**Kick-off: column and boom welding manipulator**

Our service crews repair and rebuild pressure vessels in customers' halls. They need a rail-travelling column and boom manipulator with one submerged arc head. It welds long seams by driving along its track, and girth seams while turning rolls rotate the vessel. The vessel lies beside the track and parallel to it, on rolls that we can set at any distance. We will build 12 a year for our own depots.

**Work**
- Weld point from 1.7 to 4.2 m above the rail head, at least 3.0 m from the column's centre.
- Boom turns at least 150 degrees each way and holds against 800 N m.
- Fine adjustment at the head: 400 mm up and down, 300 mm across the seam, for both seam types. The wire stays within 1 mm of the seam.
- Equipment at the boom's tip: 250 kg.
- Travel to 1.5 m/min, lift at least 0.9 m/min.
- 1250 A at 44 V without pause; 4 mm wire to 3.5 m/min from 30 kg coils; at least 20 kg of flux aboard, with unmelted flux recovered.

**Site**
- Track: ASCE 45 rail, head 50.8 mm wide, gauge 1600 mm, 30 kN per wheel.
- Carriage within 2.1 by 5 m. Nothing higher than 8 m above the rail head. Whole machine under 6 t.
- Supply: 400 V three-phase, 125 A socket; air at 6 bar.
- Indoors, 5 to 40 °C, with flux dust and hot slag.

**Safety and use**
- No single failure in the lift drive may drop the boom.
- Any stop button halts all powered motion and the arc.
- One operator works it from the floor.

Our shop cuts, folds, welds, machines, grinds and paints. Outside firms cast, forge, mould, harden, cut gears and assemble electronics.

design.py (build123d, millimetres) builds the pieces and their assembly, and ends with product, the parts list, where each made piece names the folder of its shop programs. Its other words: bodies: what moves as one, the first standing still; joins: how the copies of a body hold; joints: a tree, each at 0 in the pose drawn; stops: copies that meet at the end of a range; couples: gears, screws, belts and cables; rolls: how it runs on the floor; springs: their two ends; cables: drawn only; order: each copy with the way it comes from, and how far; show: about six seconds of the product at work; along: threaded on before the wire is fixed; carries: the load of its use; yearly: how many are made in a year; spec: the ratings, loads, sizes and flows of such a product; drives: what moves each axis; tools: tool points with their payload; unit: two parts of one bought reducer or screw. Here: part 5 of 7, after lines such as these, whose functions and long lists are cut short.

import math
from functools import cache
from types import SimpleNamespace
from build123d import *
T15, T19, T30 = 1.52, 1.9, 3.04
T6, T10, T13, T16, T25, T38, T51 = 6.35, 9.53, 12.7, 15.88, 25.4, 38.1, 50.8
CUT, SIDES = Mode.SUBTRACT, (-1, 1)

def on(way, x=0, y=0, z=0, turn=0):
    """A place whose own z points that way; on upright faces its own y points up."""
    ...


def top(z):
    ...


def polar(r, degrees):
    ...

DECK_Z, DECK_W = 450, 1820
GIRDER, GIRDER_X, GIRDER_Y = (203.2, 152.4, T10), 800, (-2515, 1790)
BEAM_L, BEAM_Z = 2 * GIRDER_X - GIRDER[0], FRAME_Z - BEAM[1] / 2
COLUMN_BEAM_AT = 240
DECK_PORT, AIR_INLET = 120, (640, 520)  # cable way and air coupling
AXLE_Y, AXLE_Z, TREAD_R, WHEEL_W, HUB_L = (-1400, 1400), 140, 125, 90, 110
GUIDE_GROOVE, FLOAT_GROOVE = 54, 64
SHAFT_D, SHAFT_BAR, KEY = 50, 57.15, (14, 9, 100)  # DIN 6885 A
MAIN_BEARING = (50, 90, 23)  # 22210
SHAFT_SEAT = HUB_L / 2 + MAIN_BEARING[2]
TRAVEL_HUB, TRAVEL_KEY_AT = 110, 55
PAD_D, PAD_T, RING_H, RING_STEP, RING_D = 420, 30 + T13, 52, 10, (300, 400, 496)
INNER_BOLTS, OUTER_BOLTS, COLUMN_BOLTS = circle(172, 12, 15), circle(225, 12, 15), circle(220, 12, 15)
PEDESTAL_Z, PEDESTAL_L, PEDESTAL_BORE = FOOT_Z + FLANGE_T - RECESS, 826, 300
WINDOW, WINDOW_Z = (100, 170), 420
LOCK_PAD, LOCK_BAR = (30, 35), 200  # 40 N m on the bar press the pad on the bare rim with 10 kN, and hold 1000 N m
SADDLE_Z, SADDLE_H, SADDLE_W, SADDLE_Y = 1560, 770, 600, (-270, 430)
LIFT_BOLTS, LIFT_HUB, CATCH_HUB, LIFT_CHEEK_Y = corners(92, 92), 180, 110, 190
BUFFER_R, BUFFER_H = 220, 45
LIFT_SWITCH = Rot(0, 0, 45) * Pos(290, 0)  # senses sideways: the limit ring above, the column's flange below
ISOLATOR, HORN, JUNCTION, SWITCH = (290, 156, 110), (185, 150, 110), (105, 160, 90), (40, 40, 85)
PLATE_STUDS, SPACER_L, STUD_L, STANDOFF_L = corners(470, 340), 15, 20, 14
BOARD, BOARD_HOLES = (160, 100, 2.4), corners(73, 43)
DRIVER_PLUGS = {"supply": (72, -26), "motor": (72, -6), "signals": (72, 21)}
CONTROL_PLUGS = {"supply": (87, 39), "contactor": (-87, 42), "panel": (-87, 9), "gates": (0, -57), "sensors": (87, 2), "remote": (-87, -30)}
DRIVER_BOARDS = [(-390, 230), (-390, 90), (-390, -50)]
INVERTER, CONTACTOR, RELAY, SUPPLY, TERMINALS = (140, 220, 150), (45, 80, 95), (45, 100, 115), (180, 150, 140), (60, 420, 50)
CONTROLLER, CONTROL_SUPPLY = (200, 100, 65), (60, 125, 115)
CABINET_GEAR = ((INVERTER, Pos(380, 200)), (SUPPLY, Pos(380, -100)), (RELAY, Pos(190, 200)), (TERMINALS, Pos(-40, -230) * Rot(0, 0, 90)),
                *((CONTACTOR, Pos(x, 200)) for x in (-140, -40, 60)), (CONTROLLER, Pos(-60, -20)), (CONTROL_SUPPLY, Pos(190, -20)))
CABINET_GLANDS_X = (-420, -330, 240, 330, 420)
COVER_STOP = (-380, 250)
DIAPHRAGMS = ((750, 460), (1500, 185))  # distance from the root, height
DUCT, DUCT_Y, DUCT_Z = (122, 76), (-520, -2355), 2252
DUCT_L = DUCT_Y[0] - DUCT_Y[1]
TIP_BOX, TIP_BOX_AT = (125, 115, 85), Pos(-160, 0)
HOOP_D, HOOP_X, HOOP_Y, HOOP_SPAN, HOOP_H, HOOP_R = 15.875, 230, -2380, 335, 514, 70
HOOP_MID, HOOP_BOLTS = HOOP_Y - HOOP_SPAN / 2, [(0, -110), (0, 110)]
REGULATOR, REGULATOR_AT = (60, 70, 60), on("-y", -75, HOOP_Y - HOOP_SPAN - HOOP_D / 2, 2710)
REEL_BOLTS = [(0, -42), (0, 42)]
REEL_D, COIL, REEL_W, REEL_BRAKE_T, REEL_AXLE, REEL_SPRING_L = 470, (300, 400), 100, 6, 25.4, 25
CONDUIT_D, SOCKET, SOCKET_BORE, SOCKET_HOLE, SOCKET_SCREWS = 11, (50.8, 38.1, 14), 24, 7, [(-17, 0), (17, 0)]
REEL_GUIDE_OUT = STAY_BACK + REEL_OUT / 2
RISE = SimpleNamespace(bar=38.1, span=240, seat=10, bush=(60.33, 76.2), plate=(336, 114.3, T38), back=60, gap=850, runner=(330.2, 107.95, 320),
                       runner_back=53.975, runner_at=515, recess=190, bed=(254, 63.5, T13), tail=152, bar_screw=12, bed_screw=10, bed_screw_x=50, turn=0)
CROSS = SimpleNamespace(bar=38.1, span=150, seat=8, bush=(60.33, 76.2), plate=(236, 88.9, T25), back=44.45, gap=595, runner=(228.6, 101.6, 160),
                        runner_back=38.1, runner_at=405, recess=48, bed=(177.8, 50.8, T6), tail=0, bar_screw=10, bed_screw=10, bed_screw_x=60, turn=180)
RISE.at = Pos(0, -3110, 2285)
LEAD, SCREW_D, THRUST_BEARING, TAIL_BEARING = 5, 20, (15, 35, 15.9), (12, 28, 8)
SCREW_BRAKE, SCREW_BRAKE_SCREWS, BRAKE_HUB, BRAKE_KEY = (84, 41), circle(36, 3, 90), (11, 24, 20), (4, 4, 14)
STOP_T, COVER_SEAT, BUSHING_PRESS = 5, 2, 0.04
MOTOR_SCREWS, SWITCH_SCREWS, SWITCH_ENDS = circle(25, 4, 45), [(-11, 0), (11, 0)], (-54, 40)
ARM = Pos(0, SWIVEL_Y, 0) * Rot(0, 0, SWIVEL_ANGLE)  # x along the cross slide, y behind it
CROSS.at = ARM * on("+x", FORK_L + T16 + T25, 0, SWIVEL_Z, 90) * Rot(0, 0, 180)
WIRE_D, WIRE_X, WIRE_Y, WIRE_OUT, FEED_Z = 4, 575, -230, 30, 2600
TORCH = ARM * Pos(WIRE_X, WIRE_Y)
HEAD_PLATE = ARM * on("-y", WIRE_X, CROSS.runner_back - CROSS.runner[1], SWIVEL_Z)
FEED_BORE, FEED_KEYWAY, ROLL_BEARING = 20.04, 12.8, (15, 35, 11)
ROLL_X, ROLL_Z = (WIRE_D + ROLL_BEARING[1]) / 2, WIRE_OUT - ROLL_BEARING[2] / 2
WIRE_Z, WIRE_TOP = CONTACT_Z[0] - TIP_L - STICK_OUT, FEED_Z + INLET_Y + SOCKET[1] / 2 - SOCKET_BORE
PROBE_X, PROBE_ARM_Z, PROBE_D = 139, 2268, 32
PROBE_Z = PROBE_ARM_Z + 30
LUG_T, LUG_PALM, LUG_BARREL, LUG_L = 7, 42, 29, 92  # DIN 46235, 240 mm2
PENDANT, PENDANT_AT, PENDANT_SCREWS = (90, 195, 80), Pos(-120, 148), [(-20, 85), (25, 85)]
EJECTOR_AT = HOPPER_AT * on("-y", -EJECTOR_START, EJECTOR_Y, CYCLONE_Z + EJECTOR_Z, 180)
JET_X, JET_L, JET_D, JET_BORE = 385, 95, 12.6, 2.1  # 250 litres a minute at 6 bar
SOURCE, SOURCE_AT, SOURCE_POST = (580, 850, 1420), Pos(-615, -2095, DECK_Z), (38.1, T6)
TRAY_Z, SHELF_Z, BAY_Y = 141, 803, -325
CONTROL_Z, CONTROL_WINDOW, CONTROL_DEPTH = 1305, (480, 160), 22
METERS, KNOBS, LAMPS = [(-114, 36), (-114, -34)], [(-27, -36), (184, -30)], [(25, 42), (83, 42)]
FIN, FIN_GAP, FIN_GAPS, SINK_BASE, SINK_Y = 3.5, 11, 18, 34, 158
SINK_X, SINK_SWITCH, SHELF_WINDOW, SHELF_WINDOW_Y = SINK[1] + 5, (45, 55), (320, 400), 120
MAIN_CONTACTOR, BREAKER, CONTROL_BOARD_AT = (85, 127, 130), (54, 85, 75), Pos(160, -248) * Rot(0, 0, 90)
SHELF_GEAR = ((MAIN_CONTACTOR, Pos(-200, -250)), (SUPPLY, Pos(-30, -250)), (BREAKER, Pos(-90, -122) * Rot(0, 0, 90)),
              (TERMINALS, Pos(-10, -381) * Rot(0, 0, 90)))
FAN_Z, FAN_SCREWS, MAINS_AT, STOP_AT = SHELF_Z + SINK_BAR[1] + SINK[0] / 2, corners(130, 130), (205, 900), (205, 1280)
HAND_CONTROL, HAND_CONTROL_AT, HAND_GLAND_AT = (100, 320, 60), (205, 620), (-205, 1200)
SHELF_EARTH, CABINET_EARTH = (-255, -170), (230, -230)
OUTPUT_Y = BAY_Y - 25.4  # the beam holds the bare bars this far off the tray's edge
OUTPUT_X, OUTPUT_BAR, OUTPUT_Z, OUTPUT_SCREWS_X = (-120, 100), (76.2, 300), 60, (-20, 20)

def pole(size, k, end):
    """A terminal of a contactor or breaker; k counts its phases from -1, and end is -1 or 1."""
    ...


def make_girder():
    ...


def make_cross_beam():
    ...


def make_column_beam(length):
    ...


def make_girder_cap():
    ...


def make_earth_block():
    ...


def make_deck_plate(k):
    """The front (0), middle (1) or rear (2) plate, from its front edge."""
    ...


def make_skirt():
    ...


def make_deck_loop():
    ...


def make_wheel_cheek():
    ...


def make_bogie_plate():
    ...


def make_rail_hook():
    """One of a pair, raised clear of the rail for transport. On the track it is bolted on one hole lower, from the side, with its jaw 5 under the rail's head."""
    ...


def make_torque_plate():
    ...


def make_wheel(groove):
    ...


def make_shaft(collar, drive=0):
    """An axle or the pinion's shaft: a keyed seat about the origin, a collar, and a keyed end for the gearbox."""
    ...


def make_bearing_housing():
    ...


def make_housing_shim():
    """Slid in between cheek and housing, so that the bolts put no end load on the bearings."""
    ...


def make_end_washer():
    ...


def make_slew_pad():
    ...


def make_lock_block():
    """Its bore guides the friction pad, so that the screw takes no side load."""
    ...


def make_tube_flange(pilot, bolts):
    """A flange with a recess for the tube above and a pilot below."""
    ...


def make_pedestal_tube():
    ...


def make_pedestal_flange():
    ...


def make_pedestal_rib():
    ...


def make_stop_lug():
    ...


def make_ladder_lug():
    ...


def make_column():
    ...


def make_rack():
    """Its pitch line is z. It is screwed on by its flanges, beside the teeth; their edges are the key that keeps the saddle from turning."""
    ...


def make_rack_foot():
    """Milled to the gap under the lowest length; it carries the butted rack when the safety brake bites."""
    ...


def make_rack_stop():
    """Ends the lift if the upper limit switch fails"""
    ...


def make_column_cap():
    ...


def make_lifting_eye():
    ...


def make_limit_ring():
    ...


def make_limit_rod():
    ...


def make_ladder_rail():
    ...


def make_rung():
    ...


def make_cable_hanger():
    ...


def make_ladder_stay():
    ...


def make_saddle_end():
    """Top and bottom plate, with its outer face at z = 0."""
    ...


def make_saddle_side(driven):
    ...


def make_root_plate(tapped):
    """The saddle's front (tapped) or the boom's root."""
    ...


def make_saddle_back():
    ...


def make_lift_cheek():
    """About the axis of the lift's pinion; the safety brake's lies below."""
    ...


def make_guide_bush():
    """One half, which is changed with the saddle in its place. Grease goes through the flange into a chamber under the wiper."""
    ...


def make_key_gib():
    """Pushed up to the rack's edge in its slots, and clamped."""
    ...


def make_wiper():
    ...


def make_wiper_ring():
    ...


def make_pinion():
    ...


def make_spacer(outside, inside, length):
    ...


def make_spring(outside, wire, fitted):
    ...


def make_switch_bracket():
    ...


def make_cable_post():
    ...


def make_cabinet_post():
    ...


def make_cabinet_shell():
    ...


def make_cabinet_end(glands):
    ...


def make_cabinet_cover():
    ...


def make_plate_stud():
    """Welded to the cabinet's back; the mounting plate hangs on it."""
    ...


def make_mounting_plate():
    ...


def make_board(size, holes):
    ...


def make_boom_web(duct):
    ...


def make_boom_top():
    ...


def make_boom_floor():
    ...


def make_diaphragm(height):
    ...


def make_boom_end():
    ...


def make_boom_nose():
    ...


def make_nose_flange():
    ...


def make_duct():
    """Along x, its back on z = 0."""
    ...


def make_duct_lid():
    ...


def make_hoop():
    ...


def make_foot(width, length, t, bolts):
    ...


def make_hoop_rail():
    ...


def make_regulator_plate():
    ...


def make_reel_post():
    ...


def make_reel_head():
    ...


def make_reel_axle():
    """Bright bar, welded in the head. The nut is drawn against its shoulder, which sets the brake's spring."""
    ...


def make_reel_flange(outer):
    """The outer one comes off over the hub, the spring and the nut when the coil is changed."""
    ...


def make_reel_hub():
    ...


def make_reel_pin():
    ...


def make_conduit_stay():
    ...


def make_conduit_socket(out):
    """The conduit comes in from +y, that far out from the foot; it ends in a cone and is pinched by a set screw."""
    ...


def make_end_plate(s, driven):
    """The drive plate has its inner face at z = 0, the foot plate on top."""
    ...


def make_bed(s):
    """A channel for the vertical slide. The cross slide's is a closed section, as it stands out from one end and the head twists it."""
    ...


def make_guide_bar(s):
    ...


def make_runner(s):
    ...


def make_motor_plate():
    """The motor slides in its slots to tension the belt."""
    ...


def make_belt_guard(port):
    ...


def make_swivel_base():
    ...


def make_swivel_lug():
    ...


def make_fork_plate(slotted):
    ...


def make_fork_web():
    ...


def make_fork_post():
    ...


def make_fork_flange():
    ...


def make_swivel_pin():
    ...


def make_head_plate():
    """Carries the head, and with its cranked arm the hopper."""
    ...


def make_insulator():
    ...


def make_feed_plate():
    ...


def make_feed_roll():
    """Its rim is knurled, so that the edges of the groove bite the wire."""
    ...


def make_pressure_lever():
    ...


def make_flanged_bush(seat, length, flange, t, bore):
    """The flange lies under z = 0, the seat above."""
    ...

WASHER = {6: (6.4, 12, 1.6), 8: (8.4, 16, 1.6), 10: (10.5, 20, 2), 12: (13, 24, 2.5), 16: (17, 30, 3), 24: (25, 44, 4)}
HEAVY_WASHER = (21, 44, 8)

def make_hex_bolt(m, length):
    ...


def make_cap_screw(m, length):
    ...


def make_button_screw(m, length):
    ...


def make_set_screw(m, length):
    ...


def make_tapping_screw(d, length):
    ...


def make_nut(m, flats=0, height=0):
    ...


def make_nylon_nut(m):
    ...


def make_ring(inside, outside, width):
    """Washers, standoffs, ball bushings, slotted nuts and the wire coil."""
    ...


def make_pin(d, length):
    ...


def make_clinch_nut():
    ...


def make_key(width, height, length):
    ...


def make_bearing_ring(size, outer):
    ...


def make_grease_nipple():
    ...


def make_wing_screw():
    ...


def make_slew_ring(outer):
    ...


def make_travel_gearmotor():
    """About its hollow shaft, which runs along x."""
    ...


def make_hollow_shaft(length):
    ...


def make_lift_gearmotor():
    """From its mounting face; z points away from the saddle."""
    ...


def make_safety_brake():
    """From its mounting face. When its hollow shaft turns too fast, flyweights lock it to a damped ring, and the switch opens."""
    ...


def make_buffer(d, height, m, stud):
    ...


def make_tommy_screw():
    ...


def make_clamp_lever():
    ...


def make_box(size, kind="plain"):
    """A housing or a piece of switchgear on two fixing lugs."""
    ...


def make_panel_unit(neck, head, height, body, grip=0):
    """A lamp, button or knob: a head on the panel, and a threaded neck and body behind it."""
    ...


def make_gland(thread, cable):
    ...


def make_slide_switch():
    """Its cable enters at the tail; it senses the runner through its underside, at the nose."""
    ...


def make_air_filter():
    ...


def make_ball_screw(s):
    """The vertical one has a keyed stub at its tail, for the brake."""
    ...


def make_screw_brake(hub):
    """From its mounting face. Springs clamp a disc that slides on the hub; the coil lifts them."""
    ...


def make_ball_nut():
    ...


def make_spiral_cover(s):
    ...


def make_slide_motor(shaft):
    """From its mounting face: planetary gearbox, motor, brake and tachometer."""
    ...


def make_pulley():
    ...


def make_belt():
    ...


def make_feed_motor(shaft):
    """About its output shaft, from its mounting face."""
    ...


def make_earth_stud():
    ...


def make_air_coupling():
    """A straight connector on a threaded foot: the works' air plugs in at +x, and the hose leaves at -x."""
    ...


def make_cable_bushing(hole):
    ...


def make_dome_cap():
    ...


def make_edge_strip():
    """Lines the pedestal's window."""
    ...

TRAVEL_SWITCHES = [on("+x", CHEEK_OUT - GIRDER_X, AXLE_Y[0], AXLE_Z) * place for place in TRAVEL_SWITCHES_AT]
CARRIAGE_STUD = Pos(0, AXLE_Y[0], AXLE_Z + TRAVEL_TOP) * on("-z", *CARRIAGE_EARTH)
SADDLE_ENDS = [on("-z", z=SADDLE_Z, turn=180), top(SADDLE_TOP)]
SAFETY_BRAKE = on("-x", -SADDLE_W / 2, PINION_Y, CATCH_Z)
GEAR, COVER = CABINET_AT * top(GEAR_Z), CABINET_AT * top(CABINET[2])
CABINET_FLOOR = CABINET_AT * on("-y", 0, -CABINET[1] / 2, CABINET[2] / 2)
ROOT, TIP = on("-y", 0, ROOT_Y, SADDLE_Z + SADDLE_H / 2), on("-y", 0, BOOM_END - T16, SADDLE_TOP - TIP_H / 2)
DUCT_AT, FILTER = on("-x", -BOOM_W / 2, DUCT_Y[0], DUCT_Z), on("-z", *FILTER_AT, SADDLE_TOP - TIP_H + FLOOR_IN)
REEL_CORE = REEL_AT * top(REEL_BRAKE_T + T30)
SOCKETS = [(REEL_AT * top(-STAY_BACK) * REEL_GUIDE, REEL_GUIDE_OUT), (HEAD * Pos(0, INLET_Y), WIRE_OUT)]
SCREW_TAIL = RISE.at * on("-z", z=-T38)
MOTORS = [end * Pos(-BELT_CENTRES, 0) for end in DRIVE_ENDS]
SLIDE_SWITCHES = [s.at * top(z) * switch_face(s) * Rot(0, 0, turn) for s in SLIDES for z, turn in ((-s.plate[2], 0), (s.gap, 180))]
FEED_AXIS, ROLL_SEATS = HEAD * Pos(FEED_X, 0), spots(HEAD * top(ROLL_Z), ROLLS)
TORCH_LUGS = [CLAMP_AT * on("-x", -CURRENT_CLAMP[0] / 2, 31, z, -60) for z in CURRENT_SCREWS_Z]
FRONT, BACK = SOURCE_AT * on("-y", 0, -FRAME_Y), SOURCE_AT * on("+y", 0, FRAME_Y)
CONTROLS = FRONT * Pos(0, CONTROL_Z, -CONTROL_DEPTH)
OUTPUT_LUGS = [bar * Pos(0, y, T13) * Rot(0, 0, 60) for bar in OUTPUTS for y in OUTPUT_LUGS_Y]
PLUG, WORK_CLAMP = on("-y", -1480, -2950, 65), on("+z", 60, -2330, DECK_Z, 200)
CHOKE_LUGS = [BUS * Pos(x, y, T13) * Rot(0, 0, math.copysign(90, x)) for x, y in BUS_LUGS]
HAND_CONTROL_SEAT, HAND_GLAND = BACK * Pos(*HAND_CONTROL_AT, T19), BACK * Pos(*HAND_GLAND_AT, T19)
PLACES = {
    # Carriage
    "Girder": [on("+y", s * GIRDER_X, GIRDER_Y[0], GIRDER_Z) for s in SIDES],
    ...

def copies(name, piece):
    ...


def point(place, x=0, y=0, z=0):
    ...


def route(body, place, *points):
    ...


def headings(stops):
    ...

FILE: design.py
def beside(stops, across, up):
    """One strand of a bundle."""
    side, strand = Vector(1, 0, 0), []
    for (body, here), ahead in zip(stops, headings(stops)):
        side = (side - ahead * side.dot(ahead)).normalized()
        strand.append((body, here + side * across + ahead.cross(side) * up))
    return strand


def cable(d, stops, finish="black rubber"):
    return {"d": d, "finish": finish, "through": [[body, [round(v, 1) for v in here], [round(v, 3) for v in ahead]] for (body, here), ahead in zip(stops, headings(stops))]}


def coil(body, place, radius, turns, pitch, start=0, drift=0):
    """Loose turns about the place's z."""
    return route(body, place, *[(*polar(radius + drift * math.sin(0.9 * k), start + 60 * k), pitch * k / 6) for k in range(round(6 * turns) + 1)])


def fixed(*points):
    return route("carriage", Pos(), *points)


def in_source(*points):
    return route("carriage", SOURCE_AT, *points)


def on_saddle(*points):
    return route("saddle", Pos(), *points)


def in_cabinet(*points):
    return route("saddle", GEAR, *points)


def gland(k, across=0):
    """Up through one of the cabinet's glands."""
    return route("saddle", CABINET_FLOOR * Pos(CABINET_GLANDS_X[k], across), (0, 0, 60), (0, 0, -30))


def jumper(body, place, a, b, d=4, rise=45, finish="#27427a plastic"):
    """A lead that arches from one terminal to another."""
    crown = max(a[2], b[2]) + rise
    between = [(*[u + (v - u) * k for u, v in zip(a[:2], b[:2])], crown) for k in (0.25, 0.75)]
    return cable(d, route(body, place, a, (*a[:2], crown - 0.6 * rise), *between, (*b[:2], crown - 0.6 * rise), b), finish)


WELD_D, SLEEVE, SPIRAL, EARTH, LEAD_GREY = 28, "#252c3a rubber", "#d8d5cc plastic", "#8aa82c plastic", "#8d8a84 plastic"
WELD_STRANDS = [(s * (WELD_D + 1) / 2, 0) for s in SIDES]
UNDER_DECK = in_source((0, 0, 10), (10, 30, -130)) + fixed((-570, -1900, 215), (-470, -1500, 215), (-330, -1050, 212), (-140, -560, 210), (-30, -210, 215))
RISER = (fixed((0, -25, 340), (0, 0, 520)) + route("column", Rot(0, 0, 30), (-30, 0, 760), (20, 0, 920), (170, 0, PEDESTAL_Z + WINDOW_Z), (300, 30, 1010))
         + route("column", Pos(), (400, 300, 1130), (500, 310, 1400), (520, 300, 2200), (520, 300, 3200), (560, 380, 3370), (610, 500, 3200))
         + on_saddle((620, 600, 1500), (560, 660, 1280), (430, 690, 1420)))
ROUND_SADDLE = on_saddle((300, 640, 1700), (0, 590, 1830), (-290, 560, 1930), (-405, 490, 2080), (-415, 350, 2185), (-415, 160, 2160), (-415, -10, 2072), (-430, -170, 2090),
                         (-425, -310, 2170))
THROUGH_DUCT = route("saddle", DUCT_AT * top(DUCT[1] / 2 + 1), (0, -10, 2), (200, 0, 0), (DUCT_L - 200, 0, 0), (DUCT_L, 0, 0))
TORCH_LOOP = on_saddle((-365, -2520, 2195), (-310, -2620, 2075), (-165, -2720, 2005), (-26, -2900, 1948)) + route("head", Pos(), (114, -3150, 1992), (225, -3400, 2180))
TO_BOOM = ROUND_SADDLE + THROUGH_DUCT
HOOP_COILS = [on("-y", x, y, z) * Rot(0, lean, 0) for x, y, z, lean in ((-70, -2440, 2540, 12), (40, -2560, 2500, -10))]
SPIRAL_LEAD = (on_saddle((-130, -2900, 2080), (-90, -3030, 1985), (-52, -3170, 1990), (7, -3225, 2160), (10, -3230, 2312))
               + route("vertical runner", Pos(), (-51, -3235, 2567), (-85, -3240, 2790), (-95, -3270, 2940), (-40, -3290, 3085)))
ALONG_ARM = route("arm", ARM, (130, 40, 3135), (330, 60, 3115), (620, 45, 3115))
REEL_MOUTH, HEAD_MOUTH = (foot * top(out) * on("+y", 0, SOCKET[1] / 2) for foot, out in SOCKETS)
CONDUIT = (route("saddle", REEL_MOUTH, (0, 0, -SOCKET_BORE), (0, 0, 30)) + on_saddle((-140, -2480, 3570), (-18, -2800, 3774)) + route("head", Pos(), (100, -3100, 3767))
           + route("head", ARM, (264, -60, 3651), (440, -105, 3510), (540, -160, 3300), (570, -218, 3080)) + route("head", HEAD_MOUTH, (0, 0, 40)))
TERMINAL_Z, DRIVER_Z, TIP_TERMINALS = TERMINALS[2] - 5, STANDOFF_L - T6 + BOARD[2], TIP * TIP_BOX_AT
SOURCE_BOARD_Z, SUPPLY_Z = SHELF_Z + DRIVER_Z, SHELF_Z + SUPPLY[2]


def terminal(gear, k, end, z=0):
    size, place = gear
    return tuple(point(place, *pole(size, k, end), z + size[2] - 20))


def main_pole(k, end):
    return terminal(SHELF_GEAR[0], k, end, SHELF_Z)


def breaker_pole(k, end):
    return terminal(SHELF_GEAR[2], k, end, SHELF_Z)


def drive_pole(number, k, end):
    return terminal(CABINET_GEAR[3 + number], k, end)


def plug(name, along=0):
    """A terminal of the control board, in the power source's frame."""
    x, y = CONTROL_PLUGS[name]
    return (*point(CONTROL_BOARD_AT, x + along * (abs(x) < 60), y + along * (abs(x) > 60))[:2], SOURCE_BOARD_Z)

def to_terminals(k, x, across=0):
    """From under a gland to the terminal row."""
    return gland(k, across) + in_cabinet(((2 * CABINET_GLANDS_X[k] + x) / 3, -300, 110), (x, -270, 125), (x, -245, TERMINAL_Z))


def source_terminal(x):
    """Down onto the terminal row in the power source."""
    y = SHELF_GEAR[3][1].position.Y + 15
    return in_source((x, y, SHELF_Z + 110), (x, y, SHELF_Z + TERMINAL_Z))


def lug_end(body, lug):
    return route(body, lug * top(LUG_BARREL / 2 + 0.5), (0, -LUG_L - 50, 0), (0, -LUG_L, 0))


CABLES = [
    # Mains and power source
    cable(36, route("carriage", PLUG, (0, 0, 0), (0, 0, -90)) + fixed((-1367, -2634, 18), (-1228, -2400, 18), (-1175, -2110, 18), (-1120, -1600, 18), (-1050, -1150, 90),
          (-975, -860, 380), (-870, -850, 500), (-790, -1050, 480), (-800, -1330, 620), (-820, -1440, 1050), (-820, -1500, 1290))
          + in_source((-MAINS_AT[0], 475, MAINS_AT[1]), (-MAINS_AT[0], 380, MAINS_AT[1]), (-200, -60, 880), (-200, -186.5, 880))),
    cable(8, in_source((-200, -150, 875), (-235, -150, 885), (*SHELF_EARTH, 865), (*SHELF_EARTH, SHELF_Z + 26)), EARTH),
    cable(8, in_source((*SHELF_EARTH, SHELF_Z + 26), (-256, -160, 870), (-252, -128, 850), (-250, -126, 780), (-225, -200, 450), (-210, -230, 150), (-170, -190, 70), (-45, -10, 50),
                       (-42, 0, -20), (-35, 30, -140)) + fixed((-620, -1850, 205), (-420, -1500, 185), (-170, -1240, 170)) + route("carriage", CARRIAGE_STUD, (0, 0, 60), (0, 0, 26)), EARTH),
    *[cable(12, in_source(main_pole(k, -1), (-200 + 22 * k, -290, 980), (-225 + 14 * k, -200, 1010), (-240 + 14 * k, -125, 950), (-238 + 14 * k, -110, 800),
                          (-170 + 70 * k, -20, 720), (150 * k, 100, 715), (150 * k, 140, 661))) for k in (-1, 0, 1)],
    *[cable(16, in_source((150 * k + 20 * s, 110 + 3 * abs(k), 560 + 30 * s), (110 * k + 60 * s, 50, 600 + 30 * s), (s * 215, 70 + 18 * k, 720), (s * 235, 110 + 18 * k, 800),
                          (s * 255, 125 + 55 * k, 870), (s * 250, SINK_Y + 100 * k, FAN_Z - 15), (s * (SINK_X + 60), SINK_Y + 110 * k, FAN_Z)), "copper")
      for s in SIDES for k in (-1, 0, 1)],
    cable(24, in_source((-150, 110, 400), (-172, 40, 400), (-172, -150, 410), (-150, -280, 460), (OUTPUT_X[0], OUTPUT_Y - 6, 420), (OUTPUT_X[0], OUTPUT_Y - 6, 360)), "copper"),
    *[cable(24, lug_end("carriage", lug)[::-1] + in_source((s * 240, -20, 1040), (s * 238, 0, 860), (s * 238, 0, 780), *run))
      for s, lug, run in zip(SIDES, CHOKE_LUGS, (((-225, -5, 650), (-100, -10, 585), (110, -12, 570), (185, -45, 500), (132, -90, 440)), ((235, -40, 600), (205, -90, 440), (132, -90, 410))))],
    cable(24, in_source((-70, -175, 420), (-55, -240, 450), (0, -310, 560), (80, -365, 560), (OUTPUT_X[1], OUTPUT_Y - 21, 482)), "copper"),
    *[jumper("carriage", SOURCE_AT, main_pole(k, 1), breaker_pole(k, 1), 6, 40 + 10 * k) for k in (-1, 0, 1)],
    jumper("carriage", SOURCE_AT, breaker_pole(-1, -1), (-60, -210, SUPPLY_Z), 6), jumper("carriage", SOURCE_AT, (30, -210, SUPPLY_Z), plug("supply"), 6),
    jumper("carriage", SOURCE_AT, plug("contactor"), (-175, -270, SHELF_Z + MAIN_CONTACTOR[2]), rise=70),
    cable(8, in_source(breaker_pole(1, -1), (-60, -108, 1000), (-110, -90, 1140), (-255, 0, 1190), (-200, 300, 1140), (-140, 370, FAN_Z))),
    cable(5, route("carriage", BACK * Pos(*STOP_AT, T19), (0, 0, -50), (0, 0, -90)) + in_source((-120, 100, 1260), (-10, -260, 1100)) + source_terminal(0), LEAD_GREY),
    cable(5, source_terminal(140)[::-1] + in_source((175, -345, SHELF_Z + 105), plug("remote")), LEAD_GREY),
    cable(12, route("carriage", HAND_CONTROL_SEAT * top(HAND_CONTROL[2] / 2), (0, -HAND_CONTROL[1] / 2 - 30, 0), (0, -300, 0)) + fixed((-770, -1590, 540))
          + coil("carriage", Pos(-470, -1340, 458), 220, 6, 9, 240, 20) + fixed((-440, -1560, 640), (-410, -1530, 1100), (-410, -1510, 1560))
          + route("carriage", HAND_GLAND, (0, 0, 80), (0, 0, -40)) + in_source((160, 150, 1210), (60, -260, 1100)) + source_terminal(40)),
    *[cable(3, in_source(plug("gates", 15 * s + 10 * k), (217, -248 + 15 * s + 10 * k, 900), (190, -130 + 8 * k, 1140), (s * 190, SINK_Y + 110 * k - 70, 1160),
                         (s * 205, SINK_Y + 110 * k, 1040), (s * (SINK_X + 45), SINK_Y + 110 * k, FAN_Z + 12)), "#c8b820 plastic") for s in SIDES for k in (-1, 0, 1)],
    *[cable(4, in_source(plug("sensors", 4 * s + 8), (150, -161, 900), (140, -110, 1150), (s * 170, 60, 1150), (s * 185, SINK_Y + SINK_SWITCH[1] * s, 1020))
            + route("carriage", switch, (0, 0, 40), (0, 0, 14)), LEAD_GREY) for s, switch in zip(SIDES, PLACES["Thermal switch"])],
    *[cable(4, in_source(plug("panel", 20 - 8 * k), (134 + 8 * k, -330, 900), (x / 2 + 70, -270, 1150), (x, -290, CONTROL_Z + y - 10))
            + route("carriage", CONTROLS, (x, y, -depth)), LEAD_GREY)
      for k, ((x, y), depth) in enumerate(zip(METERS + KNOBS + LAMPS, (30, 30, 60, 40, 40, 40)))],
    cable(5, in_source(plug("sensors", -12), (205, -172, 860), (235, -130, 860), (238, -110, 780), (220, -250, 560), (180, -360, 470), (OUTPUT_X[1] + 30, OUTPUT_Y - 21, 460)), LEAD_GREY),
    cable(5, in_source(plug("sensors", 4), (190, -172, 875), (230, -115, 870), (232, -95, 780), (190, 60, 730), (150, 130, 700), (150, 140, 661)), LEAD_GREY),
    # Welding current
    *[cable(WELD_D, lug_end("carriage", lug)[1:] + in_source((10 + 10 * k, -350, 26 + 44 * k), (30, -280, 36 + 40 * k), (20 + 30 * k, -160, 80), (15 * (2 * k - 1), -50, 90))
            + beside(UNDER_DECK + RISER + TO_BOOM + TORCH_LOOP, *WELD_STRANDS[k]) + lug_end("head", TORCH_LUGS[k]), SLEEVE) for k, lug in enumerate(OUTPUT_LUGS[:2])],
    *[cable(WELD_D, lug_end("carriage", lug)[1:] + fixed((-404, -2502, 476 + 44 * k), (-360, -2562, 470 + 34 * k), (-230, -2545, 466 + 28 * k), (-170, -2380, 466 + 28 * k),
                                                    (-230 + 60 * k, -2050, 466), (-60, -1750 - 130 * k, 466))
            + coil("carriage", Pos(445, -2170, 466 + 26 * k) * Rot(180, 0, 0), 310 - 70 * k, 3.5, -16, 260, 22)
            + route("carriage", WORK_CLAMP, (-130, 15 - 30 * k, 45), (0, 15 - 30 * k, 16)), "#3a3632 rubber") for k, lug in enumerate(OUTPUT_LUGS[2:])],
    # Supply and control between carriage and cabinet
    cable(18, in_source(breaker_pole(0, -1), (-65, -122, 990), (-160, -110, 1040), (-230, -90, 985), (-240, -85, 860), (-235, -95, 700), (-212, -100, 400), (-210, -100, 135), (-130, -60, 70))
          + beside(UNDER_DECK + RISER, 0, 22) + on_saddle((350, 695, 1750)) + to_terminals(0, -230)),
    cable(12, source_terminal(180)[::-1] + in_source((225, -290, 940), (245, -170, 900), (245, -120, 800), (215, -100, 400), (210, -100, 135), (130, -60, 70))
          + beside(UNDER_DECK + RISER, -10, -20) + on_saddle((270, 695, 1750)) + to_terminals(1, -200, 6), LEAD_GREY),
    cable(12, route("carriage", Pos(0, AXLE_Y[0], AXLE_Z), (155, 301, -25), (150, 400, 0)) + fixed((60, -620, 205)) + beside(UNDER_DECK + RISER, 10, -20)[len(UNDER_DECK) - 1:]
          + on_saddle((255, 705, 1750)) + gland(1, -6) + in_cabinet((-250, -330, 150), (200, -300, 190), (380, 20, 200), (380, 110, INVERTER[2]))),
    cable(5, route("carriage", TRAVEL_SWITCHES[0], (0, 0, SWITCH[2]), (0, 0, 130)) + fixed((-570, -1400, 85)) + route("carriage", TRAVEL_SWITCHES[1], (-8, 0, 130), (-8, 0, SWITCH[2])), LEAD_GREY),
    cable(6, route("carriage", TRAVEL_SWITCHES[1], (8, 0, SWITCH[2]), (8, 0, 130)) + fixed((-420, -1180, 150), (-200, -1060, 150), (70, -1040, 135))
          + route("carriage", Pos(0, AXLE_Y[0], AXLE_Z), (125, 335, -25), (125, 301, -25)), LEAD_GREY),
    # Inside the cabinet
    jumper("saddle", GEAR, (150, -215, TERMINAL_Z), (*CABINET_EARTH, 26), finish=EARTH),
    *[jumper("saddle", GEAR, a, b, 6, 40) for a, b in (
        ((-100, -215, TERMINAL_Z), drive_pole(1, 0, -1)), (drive_pole(1, 0, 1), (340, 280, INVERTER[2])), (drive_pole(1, 1, 1), drive_pole(2, 0, 1)),
        (drive_pole(2, 1, 1), drive_pole(3, 0, 1)), (drive_pole(2, 0, -1), (-40, -215, TERMINAL_Z)), (drive_pole(3, 0, -1), (-20, -215, TERMINAL_Z)),
        (drive_pole(1, -1, 1), (330, -60, SUPPLY[2])), ((310, -100, SUPPLY[2]), (90, -215, TERMINAL_Z)), ((110, -215, TERMINAL_Z), (190, -65, CONTROL_SUPPLY[2])),
        ((200, 25, CONTROL_SUPPLY[2]), (200, 165, RELAY[2])), ((175, 0, CONTROL_SUPPLY[2]), (25, 0, CONTROLLER[2])), ((190, 235, RELAY[2]), drive_pole(1, 1, -1)),
        ((178, 165, RELAY[2]), (70, -215, TERMINAL_Z)), ((0, -55, CONTROLLER[2]), (30, -215, TERMINAL_Z)), ((20, 20, CONTROLLER[2]), (330, 130, INVERTER[2])),
        ((-50, 20, CONTROLLER[2]), drive_pole(2, 1, -1)), ((-20, 20, CONTROLLER[2]), drive_pole(3, -1, -1)))],
    *[jumper("saddle", GEAR, (x + DRIVER_PLUGS["signals"][0], y + DRIVER_PLUGS["signals"][1] + 12, DRIVER_Z), (-145, 10 - 25 * k, CONTROLLER[2]), 5, 60, LEAD_GREY)
      for k, (x, y) in enumerate(DRIVER_BOARDS)],
    *[jumper("saddle", GEAR, (x + u, y + v, DRIVER_Z), (-230 + 20 * (3 * k + j), -215, TERMINAL_Z), 7, 80)
      for k, (x, y) in enumerate(DRIVER_BOARDS) for j, (u, v) in enumerate(DRIVER_PLUGS.values())],
    cable(5, route("saddle", COVER * Pos(*COVER_STOP, T19), (0, 0, -50), (0, 0, -80))
          + in_cabinet((-230, 190, 165), (150, 120, 175), (180, 200, 160), (180, 200, RELAY[2])), LEAD_GREY),
    # Lift
    cable(12, to_terminals(4, 150)[::-1] + on_saddle((-520, 640, 1900), (-640, 520, 1990), (-660, 330, 2200), (-740, 100, 2250), (-790, -40, 2200), (-740, -70, 2175), (-656, -65, 2172))),
    cable(12, on_saddle((-560, -65, 2027), (-560, -60, 1960), (-620, 40, 1900), (-720, 100, 1950), (-790, 220, 2100), (-760, 380, 2090), (-725, 445, 2010), (-725, 387, 1975))),
    cable(10, to_terminals(3, 110)[::-1] + on_saddle((-430, 640, 1900), (-480, 500, 2000), (-470, 330, 2220), (-440, 120, 2390), (-420, -40, 2400), (-420, -55, 2320)), LEAD_GREY),
    cable(5, on_saddle((-440, -55, 2320), (-445, -55, 2380), (-470, -55, 2430), (-503, -55, 2440)), LEAD_GREY),
    cable(5, on_saddle((-400, -55, 2320), (-390, -40, 2390), (-260, 200, 2400), (0, 330, 2400), (170, 265, 2460)) + route("saddle", SADDLE_ENDS[1] * LIFT_SWITCH, (0, 0, 125), (0, 0, SWITCH[2])), LEAD_GREY),
    cable(5, on_saddle((-440, -55, 2160), (-440, -55, 2000), (-380, 0, 1600), (-330, 120, 1490), (-275, 190, 1425))
          + route("saddle", SADDLE_ENDS[0] * LIFT_SWITCH, (0, 0, 125), (0, 0, SWITCH[2])), LEAD_GREY),
    cable(6, on_saddle((-400, -55, 2160), (-400, -45, 2020), (-420, 60, 1860)) + route("saddle", SAFETY_BRAKE * top(CATCH_HUB + 27), (80, 92, 0), (10, 90, 0), (0, 50, 0)), LEAD_GREY),
    # Boom, slides and head
    cable(18, to_terminals(2, 50)[::-1] + on_saddle((-335, 660, 1895)) + beside(TO_BOOM, 0, 23)[3:] + on_saddle((-345, -2440, 2330), (-290, -2450, 2410))
          + coil("saddle", HOOP_COILS[0], 150, 3, 30, 240, 18) + on_saddle((-170, -2700, 2400), (-160, -2810, 2370)) + route("saddle", TIP_TERMINALS, (0, TIP_BOX[1] / 2, 45)), LEAD_GREY),
    cable(10, route("saddle", TIP_TERMINALS, (-40, TIP_BOX[1] / 2, 45), (-45, 160, 60)) + on_saddle((-260, -3000, 2650), (-300, -3100, 2900)) + route("saddle", MOTORS[0], (-50, 0, -215))),
    cable(6, route("saddle", TIP_TERMINALS, (-35, -TIP_BOX[1] / 2, 45), (-35, -100, 60)) + on_saddle((-185, -3020, 2130))
          + route("saddle", SCREW_TAIL * top(SCREW_BRAKE[1] / 2), (-120, 0, 25), (-SCREW_BRAKE[0] / 2, 0, 0)), LEAD_GREY),
    *[cable(5, route("saddle", TIP_TERMINALS, (40, TIP_BOX[1] / 2, 45), (50, 130, 50)) + on_saddle((60, -2880, 2380), (195, -2985, z))
            + route("saddle", switch, (0, SWITCH_ENDS[0] - 40, 25), (0, SWITCH_ENDS[0], 25)), LEAD_GREY) for switch, z in zip(SLIDE_SWITCHES, (2230, 3200))],
    cable(26, route("saddle", TIP_TERMINALS, (0, -TIP_BOX[1] / 2, 45)) + SPIRAL_LEAD + ALONG_ARM
          + route("arm", ARM, (790, -30, 3140), (885, -65, 2990), (880, -100, 2723)) + route("head", ARM, (869, -150, 2495), (809, -190, 2345), (690, -130, 2340), (560, -70, 2420), (430, -90, 2450),
          (395, -150, 2600), (420, -140, 2880)) + route("head", HEAD_PLATE * top(T13 + T6) * PENDANT_AT, (-25, -PENDANT[1] / 2, 45)), SPIRAL),
    cable(10, route("saddle", TIP_TERMINALS, (35, -TIP_BOX[1] / 2, 45)) + beside(SPIRAL_LEAD + ALONG_ARM[:2], 19, 0) + route("arm", ARM, (420, 118, 3050), (470, 118, 2870), (540, 50, 2700), (590, 0, 2665))
          + route("arm", MOTORS[1], (-50, 0, -215))),
    *[cable(5, route("arm", MOTORS[1], (-35, -25, -200)) + route("arm", ARM, (600, 80, 2760), (x, 115, 2900), (x, 110, 3050), (x, 65, 3105))
            + route("arm", switch, (0, SWITCH_ENDS[0] - 35, 25), (0, SWITCH_ENDS[0], 25)), LEAD_GREY) for switch, x in zip(SLIDE_SWITCHES[2:], (170, 855))],
    cable(10, route("head", HEAD_PLATE * top(T13 + T6) * PENDANT_AT, (20, -PENDANT[1] / 2, 45), (20, -150, 48)) + route("head", FEED_AXIS * top(-T16), (-58, 260, -46), (-58, 205, -46))),
    cable(6, route("head", HEAD_PLATE * top(T13 + T6) * PENDANT_AT, (PENDANT[0] / 2, -60, 50)) + route("head", ARM, (600, -140, 3045), (720, -170, 2900), (760, -200, 2560))
          + route("head", TORCH * Pos(PROBE_X, 0, PROBE_Z + 15), (8, 5, 70), (0, 0, 0)), LEAD_GREY),
    # Air for the flux recovery, and the wire's conduit
    cable(14, route("carriage", Pos(*AIR_INLET, DECK_Z), (-40, 0, 17), (-100, -20, 12))
          + fixed((520, 330, 458), (760, 150, 458), (700, -300, 458), (400, -480, 458), (380, -200, 475), (620, 0, 480))
          + route("column", Pos(), (600, 260, 750)) + beside(RISER + TO_BOOM, 0, -23)[7:]
          + on_saddle((-340, -2450, 2170), (-250, -2540, 2050), (-80, -2620, 2040)) + route("saddle", FILTER, (-46, 0, 60))),
    cable(14, route("saddle", FILTER, (46, 0, 60), (130, 0, 65)) + on_saddle((335, -2640, 2130), (330, -2600, 2370), (200, -2560, 2400)) + coil("saddle", HOOP_COILS[1], 125, 2, 30, -30, 14)
          + on_saddle((60, -2770, 2660)) + route("saddle", REGULATOR_AT * top(T6), (REGULATOR[0] / 2 + 40, 0, 30)), "#6a4038 rubber"),
    cable(14, route("saddle", REGULATOR_AT * top(T6), (-REGULATOR[0] / 2, 0, 30), (-90, 30, 35)) + on_saddle((-140, -2880, 3050), (-20, -3130, 3300))
          + route("head", ARM, (20, -100, 3400), (-92, -150, 3535), (-153, -190, 3744), (-125, -215, 3875))
          + route("head", EJECTOR_AT * on("+x", JET_X + JET_L), (0, 0, 150), (0, 0, 90))),
    cable(CONDUIT_D, CONDUIT + route("head", TORCH, (0, 0, WIRE_TOP)), "#4a4a48 plastic"),
    cable(WIRE_D, route("reel", REEL_CORE, (*polar(COIL[1] / 2, 58), REEL_W / 2)) + route("saddle", REEL_MOUTH, (0, 0, -SOCKET[1] - 20)) + CONDUIT
          + route("wire", TORCH, (0, 0, WIRE_TOP)), "copper"),
]

if __name__ == "__main__":
    assembly = Compound(children=[
        *copies("Girder", make_girder()),  # Girder
        *copies("Cross beam", make_cross_beam()),  # Cross beam
        *copies("Column beam", make_column_beam(BEAM_L)),  # Column beam
        *copies("Trimmer", make_column_beam(2 * COLUMN_BEAM_AT - GIRDER[0])),  # Trimmer
        *copies("Girder cap", make_girder_cap()),  # Girder cap
        *copies("Earth block", make_earth_block()),  # Earth block
        *copies("Front deck", make_deck_plate(0)),  # Front deck
        *copies("Middle deck", make_deck_plate(1)),  # Middle deck
        *copies("Rear deck", make_deck_plate(2)),  # Rear deck
        *copies("Skirt", make_skirt()),  # Skirt
        *copies("Skirt screw", make_button_screw(8, 16)),  # Skirt screw
        *copies("Air coupling", make_air_coupling()),  # Air coupling
        *copies("Deck bushing", make_cable_bushing(DECK_PORT)),  # Deck bushing
        *copies("Deck loop", make_deck_loop()),  # Deck loop
        *copies("Wheel cheek", make_wheel_cheek()),  # Wheel cheek
        *copies("Bogie plate", make_bogie_plate()),  # Bogie plate
        *copies("Torque plate", make_torque_plate()),  # Torque plate
        *copies("Slew pad", make_slew_pad()),  # Slew pad
        *copies("Lock block", make_lock_block()),  # Lock block
        *copies("Rail hook", make_rail_hook()),  # Rail hook
        *copies("Hook washer", make_ring(*WASHER[16])),  # Hook washer
        *copies("Hook bolt", make_hex_bolt(16, 35)),  # Hook bolt
        *copies("Track buffer", make_buffer(80, 60, 16, 20)),  # Track buffer
        *copies("Travel gearmotor", make_travel_gearmotor()),  # Travel gearmotor
        *copies("Travel bolt", make_hex_bolt(12, 30)),  # Travel bolt
        *copies("Travel switch", make_box(SWITCH)),  # Travel switch
        *copies("Travel switch screw", make_cap_screw(5, 12)),  # Travel switch screw
        *copies("Slew inner ring", make_slew_ring(False)),  # Slew inner ring
        *copies("Inner ring bolt", make_cap_screw(20, 65)),  # Inner ring bolt
        *copies("Bearing housing", make_bearing_housing()),  # Bearing housing
        *copies("Housing shim", make_housing_shim()),  # Housing shim
        *copies("Housing bolt", make_hex_bolt(12, 35)),  # Housing bolt
        *copies("Main outer ring", make_bearing_ring(MAIN_BEARING, True)),  # Main outer ring
        *copies("Main inner ring", make_bearing_ring(MAIN_BEARING, False)),  # Main inner ring
        *copies("Guide wheel", make_wheel(GUIDE_GROOVE)),  # Guide wheel
        *copies("Floating wheel", make_wheel(FLOAT_GROOVE)),  # Floating wheel
        *copies("Drive axle", make_shaft(GIRDER_X - SHAFT_SEAT - TRAVEL_HUB, TRAVEL_HUB - 2)),  # Drive axle
        *copies("Idle axle", make_shaft(14)),  # Idle axle
        *copies("Pinion shaft", make_shaft(SADDLE_W / 2 - SHAFT_SEAT, TRAVEL_HUB - 2)),  # Pinion shaft
        *copies("Pinion", make_pinion()),  # Pinion
        *copies("Hub key", make_key(*KEY)),  # Hub key
        *copies("Drive key", make_key(*KEY)),  # Drive key
        *copies("End washer", make_end_washer()),  # End washer
        *copies("End lock washer", make_ring(17, 25.4, 3.4)),  # End lock washer
        *copies("End bolt", make_hex_bolt(16, 35)),  # End bolt
        *copies("Travel output", make_hollow_shaft(2 * TRAVEL_HUB)),  # Travel output
        *copies("Lift output", make_hollow_shaft(LIFT_HUB)),  # Lift output
        *copies("Safety brake hub", make_hollow_shaft(CATCH_HUB)),  # Safety brake hub
        *copies("Lock pad", make_pin(*LOCK_PAD)),  # Lock pad
        *copies("Lock screw", make_tommy_screw()),  # Lock screw
        *copies("Slew outer ring", make_slew_ring(True)),  # Slew outer ring
        *copies("Foot flange", make_tube_flange(RING_D[1], OUTER_BOLTS)),  # Foot flange
        *copies("Outer ring bolt", make_hex_bolt(20, 70)),  # Outer ring bolt
        *copies("Pedestal tube", make_pedestal_tube()),  # Pedestal tube
        *copies("Edge strip", make_edge_strip()),  # Edge strip
        *copies("Pedestal flange", make_pedestal_flange()),  # Pedestal flange
        *copies("Pedestal rib", make_pedestal_rib()),  # Pedestal rib
        *copies("Stop lug", make_stop_lug()),  # Stop lug
        *copies("Ladder lug", make_ladder_lug()),  # Ladder lug
        *copies("Column flange", make_tube_flange(PEDESTAL_BORE, COLUMN_BOLTS)),  # Column flange
        *copies("Rack foot", make_rack_foot()),  # Rack foot
        *copies("Column bolt", make_hex_bolt(20, 65)),  # Column bolt
        *copies("Column", make_column()),  # Column
        *copies("Rack", make_rack()),  # Rack
        *copies("Rack screw", make_cap_screw(10, 35)),  # Rack screw
        *copies("Rack stop", make_rack_stop()),  # Rack stop
        *copies("Rack stop screw", make_cap_screw(12, 45)),  # Rack stop screw
        *copies("Lift buffer", make_buffer(40, BUFFER_H, 10, 12)),  # Lift buffer
        *copies("Column cap", make_column_cap()),  # Column cap
        *copies("Cap screw", make_cap_screw(10, 45)),  # Cap screw
        *copies("Lifting eye", make_lifting_eye()),  # Lifting eye
        *copies("Limit rod", make_limit_rod()),  # Limit rod
        *copies("Limit ring", make_limit_ring()),  # Limit ring
        *copies("Ladder rail", make_ladder_rail()),  # Ladder rail
        *copies("Rung", make_rung()),  # Rung
        *copies("Cable hanger", make_cable_hanger()),  # Cable hanger
        *copies("Ladder stay", make_ladder_stay()),  # Ladder stay
        *copies("Stay bolt", make_hex_bolt(12, 30)),  # Stay bolt
        *copies("Saddle end", make_saddle_end()),  # Saddle end
        *copies("Saddle drive side", make_saddle_side(True)),  # Saddle drive side
        *copies("Saddle side", make_saddle_side(False)),  # Saddle side
        *copies("Saddle front", make_root_plate(True)),  # Saddle front
        *copies("Lift cheek", make_lift_cheek()),  # Lift cheek
        *copies("Switch bracket", make_switch_bracket()),  # Switch bracket
        *copies("Guide bush", make_guide_bush()),  # Guide bush
        *copies("Grease nipple", make_grease_nipple()),  # Grease nipple
        *copies("Wiper", make_wiper()),  # Wiper
        *copies("Wiper ring", make_wiper_ring()),  # Wiper ring
        *copies("Bush screw", make_cap_screw(8, 35)),  # Bush screw
        *copies("Key gib", make_key_gib()),  # Key gib
        *copies("Gib screw", make_cap_screw(8, 45)),  # Gib screw
        *copies("Lift switch", make_box(SWITCH)),  # Lift switch
        *copies("Lift switch screw", make_cap_screw(5, 12)),  # Lift switch screw
        *copies("Lift gearmotor", make_lift_gearmotor()),  # Lift gearmotor
        *copies("Safety brake", make_safety_brake()),  # Safety brake
        *copies("Lift bolt", make_hex_bolt(16, 40)),  # Lift bolt
        *copies("Saddle back", make_saddle_back()),  # Saddle back
        *copies("Back bolt", make_hex_bolt(12, 35)),  # Back bolt
        *copies("Cable post", make_cable_post()),  # Cable post
        *copies("Cable post screw", make_cap_screw(6, 16)),  # Cable post screw
        *copies("Isolator", make_box(ISOLATOR)),  # Isolator
        *copies("Warning horn", make_box(HORN)),  # Warning horn
        *copies("Junction box", make_box(JUNCTION)),  # Junction box
        *copies("Bracket screw", make_cap_screw(5, 10)),  # Bracket screw
        *copies("Cabinet post", make_cabinet_post()),  # Cabinet post
        *copies("Cabinet shell", make_cabinet_shell()),  # Cabinet shell
        *copies("Cabinet roof", make_cabinet_end(False)),  # Cabinet roof
        *copies("Cabinet floor", make_cabinet_end(True)),  # Cabinet floor
        *copies("Cover nut", make_clinch_nut()),  # Cover nut
        *copies("Cabinet cover", make_cabinet_cover()),  # Cabinet cover
        *copies("Cover screw", make_button_screw(6, 12)),  # Cover screw
        *copies("Plate stud", make_plate_stud()),  # Plate stud
        *copies("Mounting plate", make_mounting_plate()),  # Mounting plate
        *copies("Plate nut", make_nut(8)),  # Plate nut
        *copies("Flat washer", make_ring(*WASHER[8])),  # Flat washer
        *copies("Cabinet bolt", make_hex_bolt(8, 16)),  # Cabinet bolt
        *copies("Travel inverter", make_box(INVERTER)),  # Travel inverter
        *copies("Drive supply", make_box(SUPPLY)),  # Drive supply
        *copies("Safety relay", make_box(RELAY)),  # Safety relay
        *copies("Terminal row", make_box(TERMINALS, "terminals")),  # Terminal row
        *copies("Drive contactor", make_box(CONTACTOR, "contactor")),  # Drive contactor
        *copies("Controller", make_box(CONTROLLER)),  # Controller
        *copies("Control supply", make_box(CONTROL_SUPPLY)),  # Control supply
        *copies("Gear screw", make_cap_screw(5, 10)),  # Gear screw
        *copies("Earth stud", make_earth_stud()),  # Earth stud
        *copies("Board standoff", make_ring(4, 7.1, STANDOFF_L)),  # Board standoff
        *copies("Driver board", make_board(BOARD, BOARD_HOLES)),  # Driver board
        *copies("Board screw", make_cap_screw(4, 10)),  # Board screw
        *copies("Cabinet gland", make_gland(40, 26)),  # Cabinet gland
        *copies("Gland nut", make_nut(40, 46, 6)),  # Gland nut
        *copies("Stop button", make_panel_unit(22, 30, 10, 50, 42)),  # Stop button
        *copies("Button nut", make_nut(22, 27, 5)),  # Button nut
        *copies("Boom root", make_root_plate(False)),  # Boom root
        *copies("Root dowel", make_pin(16, 40)),  # Root dowel
        *copies("Root bolt", make_hex_bolt(20, 50)),  # Root bolt
        *copies("Duct side web", make_boom_web(True)),  # Duct side web
        *copies("Boom web", make_boom_web(False)),  # Boom web
        *copies("Boom floor", make_boom_floor()),  # Boom floor
        *copies("Boom top", make_boom_top()),  # Boom top
        *copies("Deep diaphragm", make_diaphragm(DIAPHRAGMS[0][1])),  # Deep diaphragm
        *copies("Tip diaphragm", make_diaphragm(DIAPHRAGMS[1][1])),  # Tip diaphragm
        *copies("Boom end", make_boom_end()),  # Boom end
        *copies("Boom nose", make_boom_nose()),  # Boom nose
        *copies("Nose flange", make_nose_flange()),  # Nose flange
        *copies("Nose bolt", make_cap_screw(12, 30)),  # Nose bolt
        *copies("Nose washer", make_ring(13, 20, 2)),  # Nose washer
        *copies("Duct", make_duct()),  # Duct
        *copies("Duct screw", make_button_screw(6, 10)),  # Duct screw
        *copies("Duct lid", make_duct_lid()),  # Duct lid
        *copies("Lid screw", make_tapping_screw(4.8, 9.5)),  # Lid screw
        *copies("Tip box", make_box(TIP_BOX)),  # Tip box
        *copies("Tip box screw", make_cap_screw(5, 12)),  # Tip box screw
        *copies("Air filter", make_air_filter()),  # Air filter
        *copies("Filter bolt", make_cap_screw(8, 14)),  # Filter bolt
        *copies("Hoop", make_hoop()),  # Hoop
        *copies("Hoop foot", make_foot(44, HOOP_SPAN + 50, T6, HOOP_BOLTS)),  # Hoop foot
        *copies("Hoop rail", make_hoop_rail()),  # Hoop rail
        *copies("Hoop bolt", make_hex_bolt(8, 16)),  # Hoop bolt
        *copies("Regulator plate", make_regulator_plate()),  # Regulator plate
        *copies("Air regulator", make_box(REGULATOR, "gauge")),  # Air regulator
        *copies("Regulator screw", make_cap_screw(5, 10)),  # Regulator screw
        *copies("Reel foot", make_foot(60, 116, T13, REEL_BOLTS)),  # Reel foot
        *copies("Reel bolt", make_hex_bolt(8, 25)),  # Reel bolt
        *copies("Reel post", make_reel_post()),  # Reel post
        *copies("Reel head", make_reel_head()),  # Reel head
        *copies("Reel axle", make_reel_axle()),  # Reel axle
        *copies("Brake washer", make_spacer(58, REEL_AXLE + 0.5, REEL_BRAKE_T)),  # Brake washer
        *copies("Reel washer", make_ring(*WASHER[24])),  # Reel washer
        *copies("Reel spring", make_spring(38, 4, REEL_SPRING_L)),  # Reel spring
        *copies("Reel flange", make_reel_flange(False)),  # Reel flange
        *copies("Reel cover", make_reel_flange(True)),  # Reel cover
        *copies("Reel hub", make_reel_hub()),  # Reel hub
        *copies("Reel pin", make_reel_pin()),  # Reel pin
        *copies("Reel screw", make_button_screw(6, 16)),  # Reel screw
        *copies("Wing screw", make_wing_screw()),  # Wing screw
        *copies("Wire coil", make_ring(*COIL, REEL_W - 0.4)),  # Wire coil
        *copies("Conduit stay", make_conduit_stay()),  # Conduit stay
        *copies("Reel socket", make_conduit_socket(REEL_GUIDE_OUT)),  # Reel socket
        *copies("Reel socket screw", make_cap_screw(6, 90)),  # Reel socket screw
        *copies("Conduit screw", make_set_screw(6, 10)),  # Conduit screw
        *copies("Vertical bed", make_bed(RISE)),  # Vertical bed
        *copies("Vertical foot plate", make_end_plate(RISE, False)),  # Vertical foot plate
        *copies("Vertical drive plate", make_end_plate(RISE, True)),  # Vertical drive plate
        *copies("Vertical bar", make_guide_bar(RISE)),  # Vertical bar
        *copies("Vertical bar screw", make_cap_screw(12, 35)),  # Vertical bar screw
        *copies("Vertical bed screw", make_cap_screw(10, 30)),  # Vertical bed screw

        *copies("Vertical stop", make_spacer(RISE.bar + 26, RISE.bar, STOP_T)),  # Vertical stop
        *copies("Vertical runner", make_runner(RISE)),  # Vertical runner
        *copies("Vertical bushing", make_ring(RISE.bar + 0.04, *RISE.bush)),  # Vertical bushing
        *copies("Vertical screw", make_ball_screw(RISE)),  # Vertical screw
        *copies("Vertical nut", make_ball_nut()),  # Vertical nut
        *copies("Vertical cover", make_spiral_cover(RISE)),  # Vertical cover
        *copies("Brake key", make_key(*BRAKE_KEY)),  # Brake key
        *copies("Brake hub", make_screw_brake(True)),  # Brake hub
        *copies("Screw brake", make_screw_brake(False)),  # Screw brake
        *copies("Brake screw", make_cap_screw(4, 45)),  # Brake screw
        *copies("Cross bed", make_bed(CROSS)),  # Cross bed
        *copies("Cross foot plate", make_end_plate(CROSS, False)),  # Cross foot plate
        *copies("Cross drive plate", make_end_plate(CROSS, True)),  # Cross drive plate
        *copies("Cross bar", make_guide_bar(CROSS)),  # Cross bar
        *copies("Cross bar screw", make_cap_screw(10, 25)),  # Cross bar screw
        *copies("Cross bed screw", make_cap_screw(10, 20)),  # Cross bed screw
        *copies("Cross stop", make_spacer(CROSS.bar + 26, CROSS.bar, STOP_T)),  # Cross stop
        *copies("Cross runner", make_runner(CROSS)),  # Cross runner
        *copies("Cross bushing", make_ring(CROSS.bar + 0.04, *CROSS.bush)),  # Cross bushing
        *copies("Cross screw", make_ball_screw(CROSS)),  # Cross screw
        *copies("Cross nut", make_ball_nut()),  # Cross nut
        *copies("Cross cover", make_spiral_cover(CROSS)),  # Cross cover
        *copies("Nut screw", make_cap_screw(6, 20)),  # Nut screw
        *copies("Thrust outer ring", make_bearing_ring(THRUST_BEARING, True)),  # Thrust outer ring
        *copies("Thrust inner ring", make_bearing_ring(THRUST_BEARING, False)),  # Thrust inner ring
        *copies("Tail outer ring", make_bearing_ring(TAIL_BEARING, True)),  # Tail outer ring
        *copies("Tail inner ring", make_bearing_ring(TAIL_BEARING, False)),  # Tail inner ring
        *copies("Lock nut", make_flanged_bush(21, 1, 25, 6, 15)),  # Lock nut
        *copies("Motor plate", make_motor_plate()),  # Motor plate
        *copies("Motor plate screw", make_cap_screw(6, 22)),  # Motor plate screw
        *copies("Slide motor", make_slide_motor(False)),  # Slide motor
        *copies("Slide motor shaft", make_slide_motor(True)),  # Slide motor shaft
        *copies("Motor screw", make_cap_screw(5, 20)),  # Motor screw
        *copies("Pulley", make_pulley()),  # Pulley
        *copies("Pulley screw", make_set_screw(4, 8)),  # Pulley screw
        *copies("Belt", make_belt()),  # Belt
        *copies("Belt guard", make_belt_guard(True)),  # Belt guard
        *copies("Cross guard", make_belt_guard(False)),  # Cross guard
        *copies("Guard cap", make_dome_cap()),  # Guard cap
        *copies("Guard screw", make_cap_screw(5, 55)),  # Guard screw
        *copies("Slide switch", make_slide_switch()),  # Slide switch
        *copies("Slide switch screw", make_cap_screw(5, 25)),  # Slide switch screw
        *copies("Swivel base", make_swivel_base()),  # Swivel base
        *copies("Swivel bolt", make_cap_screw(12, 45)),  # Swivel bolt
        *copies("Swivel lug", make_swivel_lug()),  # Swivel lug
        *copies("Clamp washer", make_ring(10.5, 25, 4)),  # Clamp washer
        *copies("Clamp lever", make_clamp_lever()),  # Clamp lever
        *copies("Upper fork plate", make_fork_plate(True)),  # Upper fork plate
        *copies("Lower fork plate", make_fork_plate(False)),  # Lower fork plate
        *copies("Fork web", make_fork_web()),  # Fork web
        *copies("Fork post", make_fork_post()),  # Fork post
        *copies("Fork flange", make_fork_flange()),  # Fork flange
        *copies("Fork bolt", make_cap_screw(10, 35)),  # Fork bolt
        *copies("Swivel pin", make_swivel_pin()),  # Swivel pin
        *copies("Swivel washer", make_ring(*HEAVY_WASHER)),  # Swivel washer
        *copies("Swivel nut", make_nylon_nut(20)),  # Swivel nut
        *copies("Head plate", make_head_plate()),  # Head plate
        *copies("Runner screw", make_cap_screw(8, 30)),  # Runner screw
        *copies("Insulator", make_insulator()),  # Insulator
        *copies("Insulator back screw", make_cap_screw(10, 40)),  # Insulator back screw
        *copies("Insulator front screw", make_cap_screw(10, 40)),  # Insulator front screw
        *copies("Feed plate", make_feed_plate()),  # Feed plate
        *copies("Feed motor", make_feed_motor(False)),  # Feed motor
        *copies("Feed motor screw", make_cap_screw(8, 30)),  # Feed motor screw
        *copies("Feed shaft", make_feed_motor(True)),  # Feed shaft
        *copies("Feed key", make_key(6, 6, 16)),  # Feed key
        *copies("Feed roll", make_feed_roll()),  # Feed roll
        *copies("Feed washer", make_ring(6.4, 30, 1.5)),  # Feed washer
        *copies("Feed lock washer", make_ring(6.5, 10.8, 1.8)),  # Feed lock washer
        *copies("Feed screw", make_cap_screw(6, 16)),  # Feed screw
        *copies("Pressure lever", make_pressure_lever()),  # Pressure lever
        *copies("Spring peg", make_cap_screw(5, 10)),  # Spring peg
        *copies("Pivot bush", make_flanged_bush(15.94, T16 + 0.15, 24, 4, 10.5)),  # Pivot bush
        *copies("Pivot screw", make_cap_screw(10, 35)),  # Pivot screw
        *copies("Pressure stud", make_flanged_bush(15, ROLL_BEARING[2] - 0.05, 20.5, ROLL_Z - T16, 10.5)),  # Pressure stud
        *copies("Roll stud", make_flanged_bush(15, ROLL_BEARING[2] - 0.05, 20.5, ROLL_Z - T13, 10.5)),  # Roll stud
        *copies("Roll inner ring", make_bearing_ring(ROLL_BEARING, False)),  # Roll inner ring
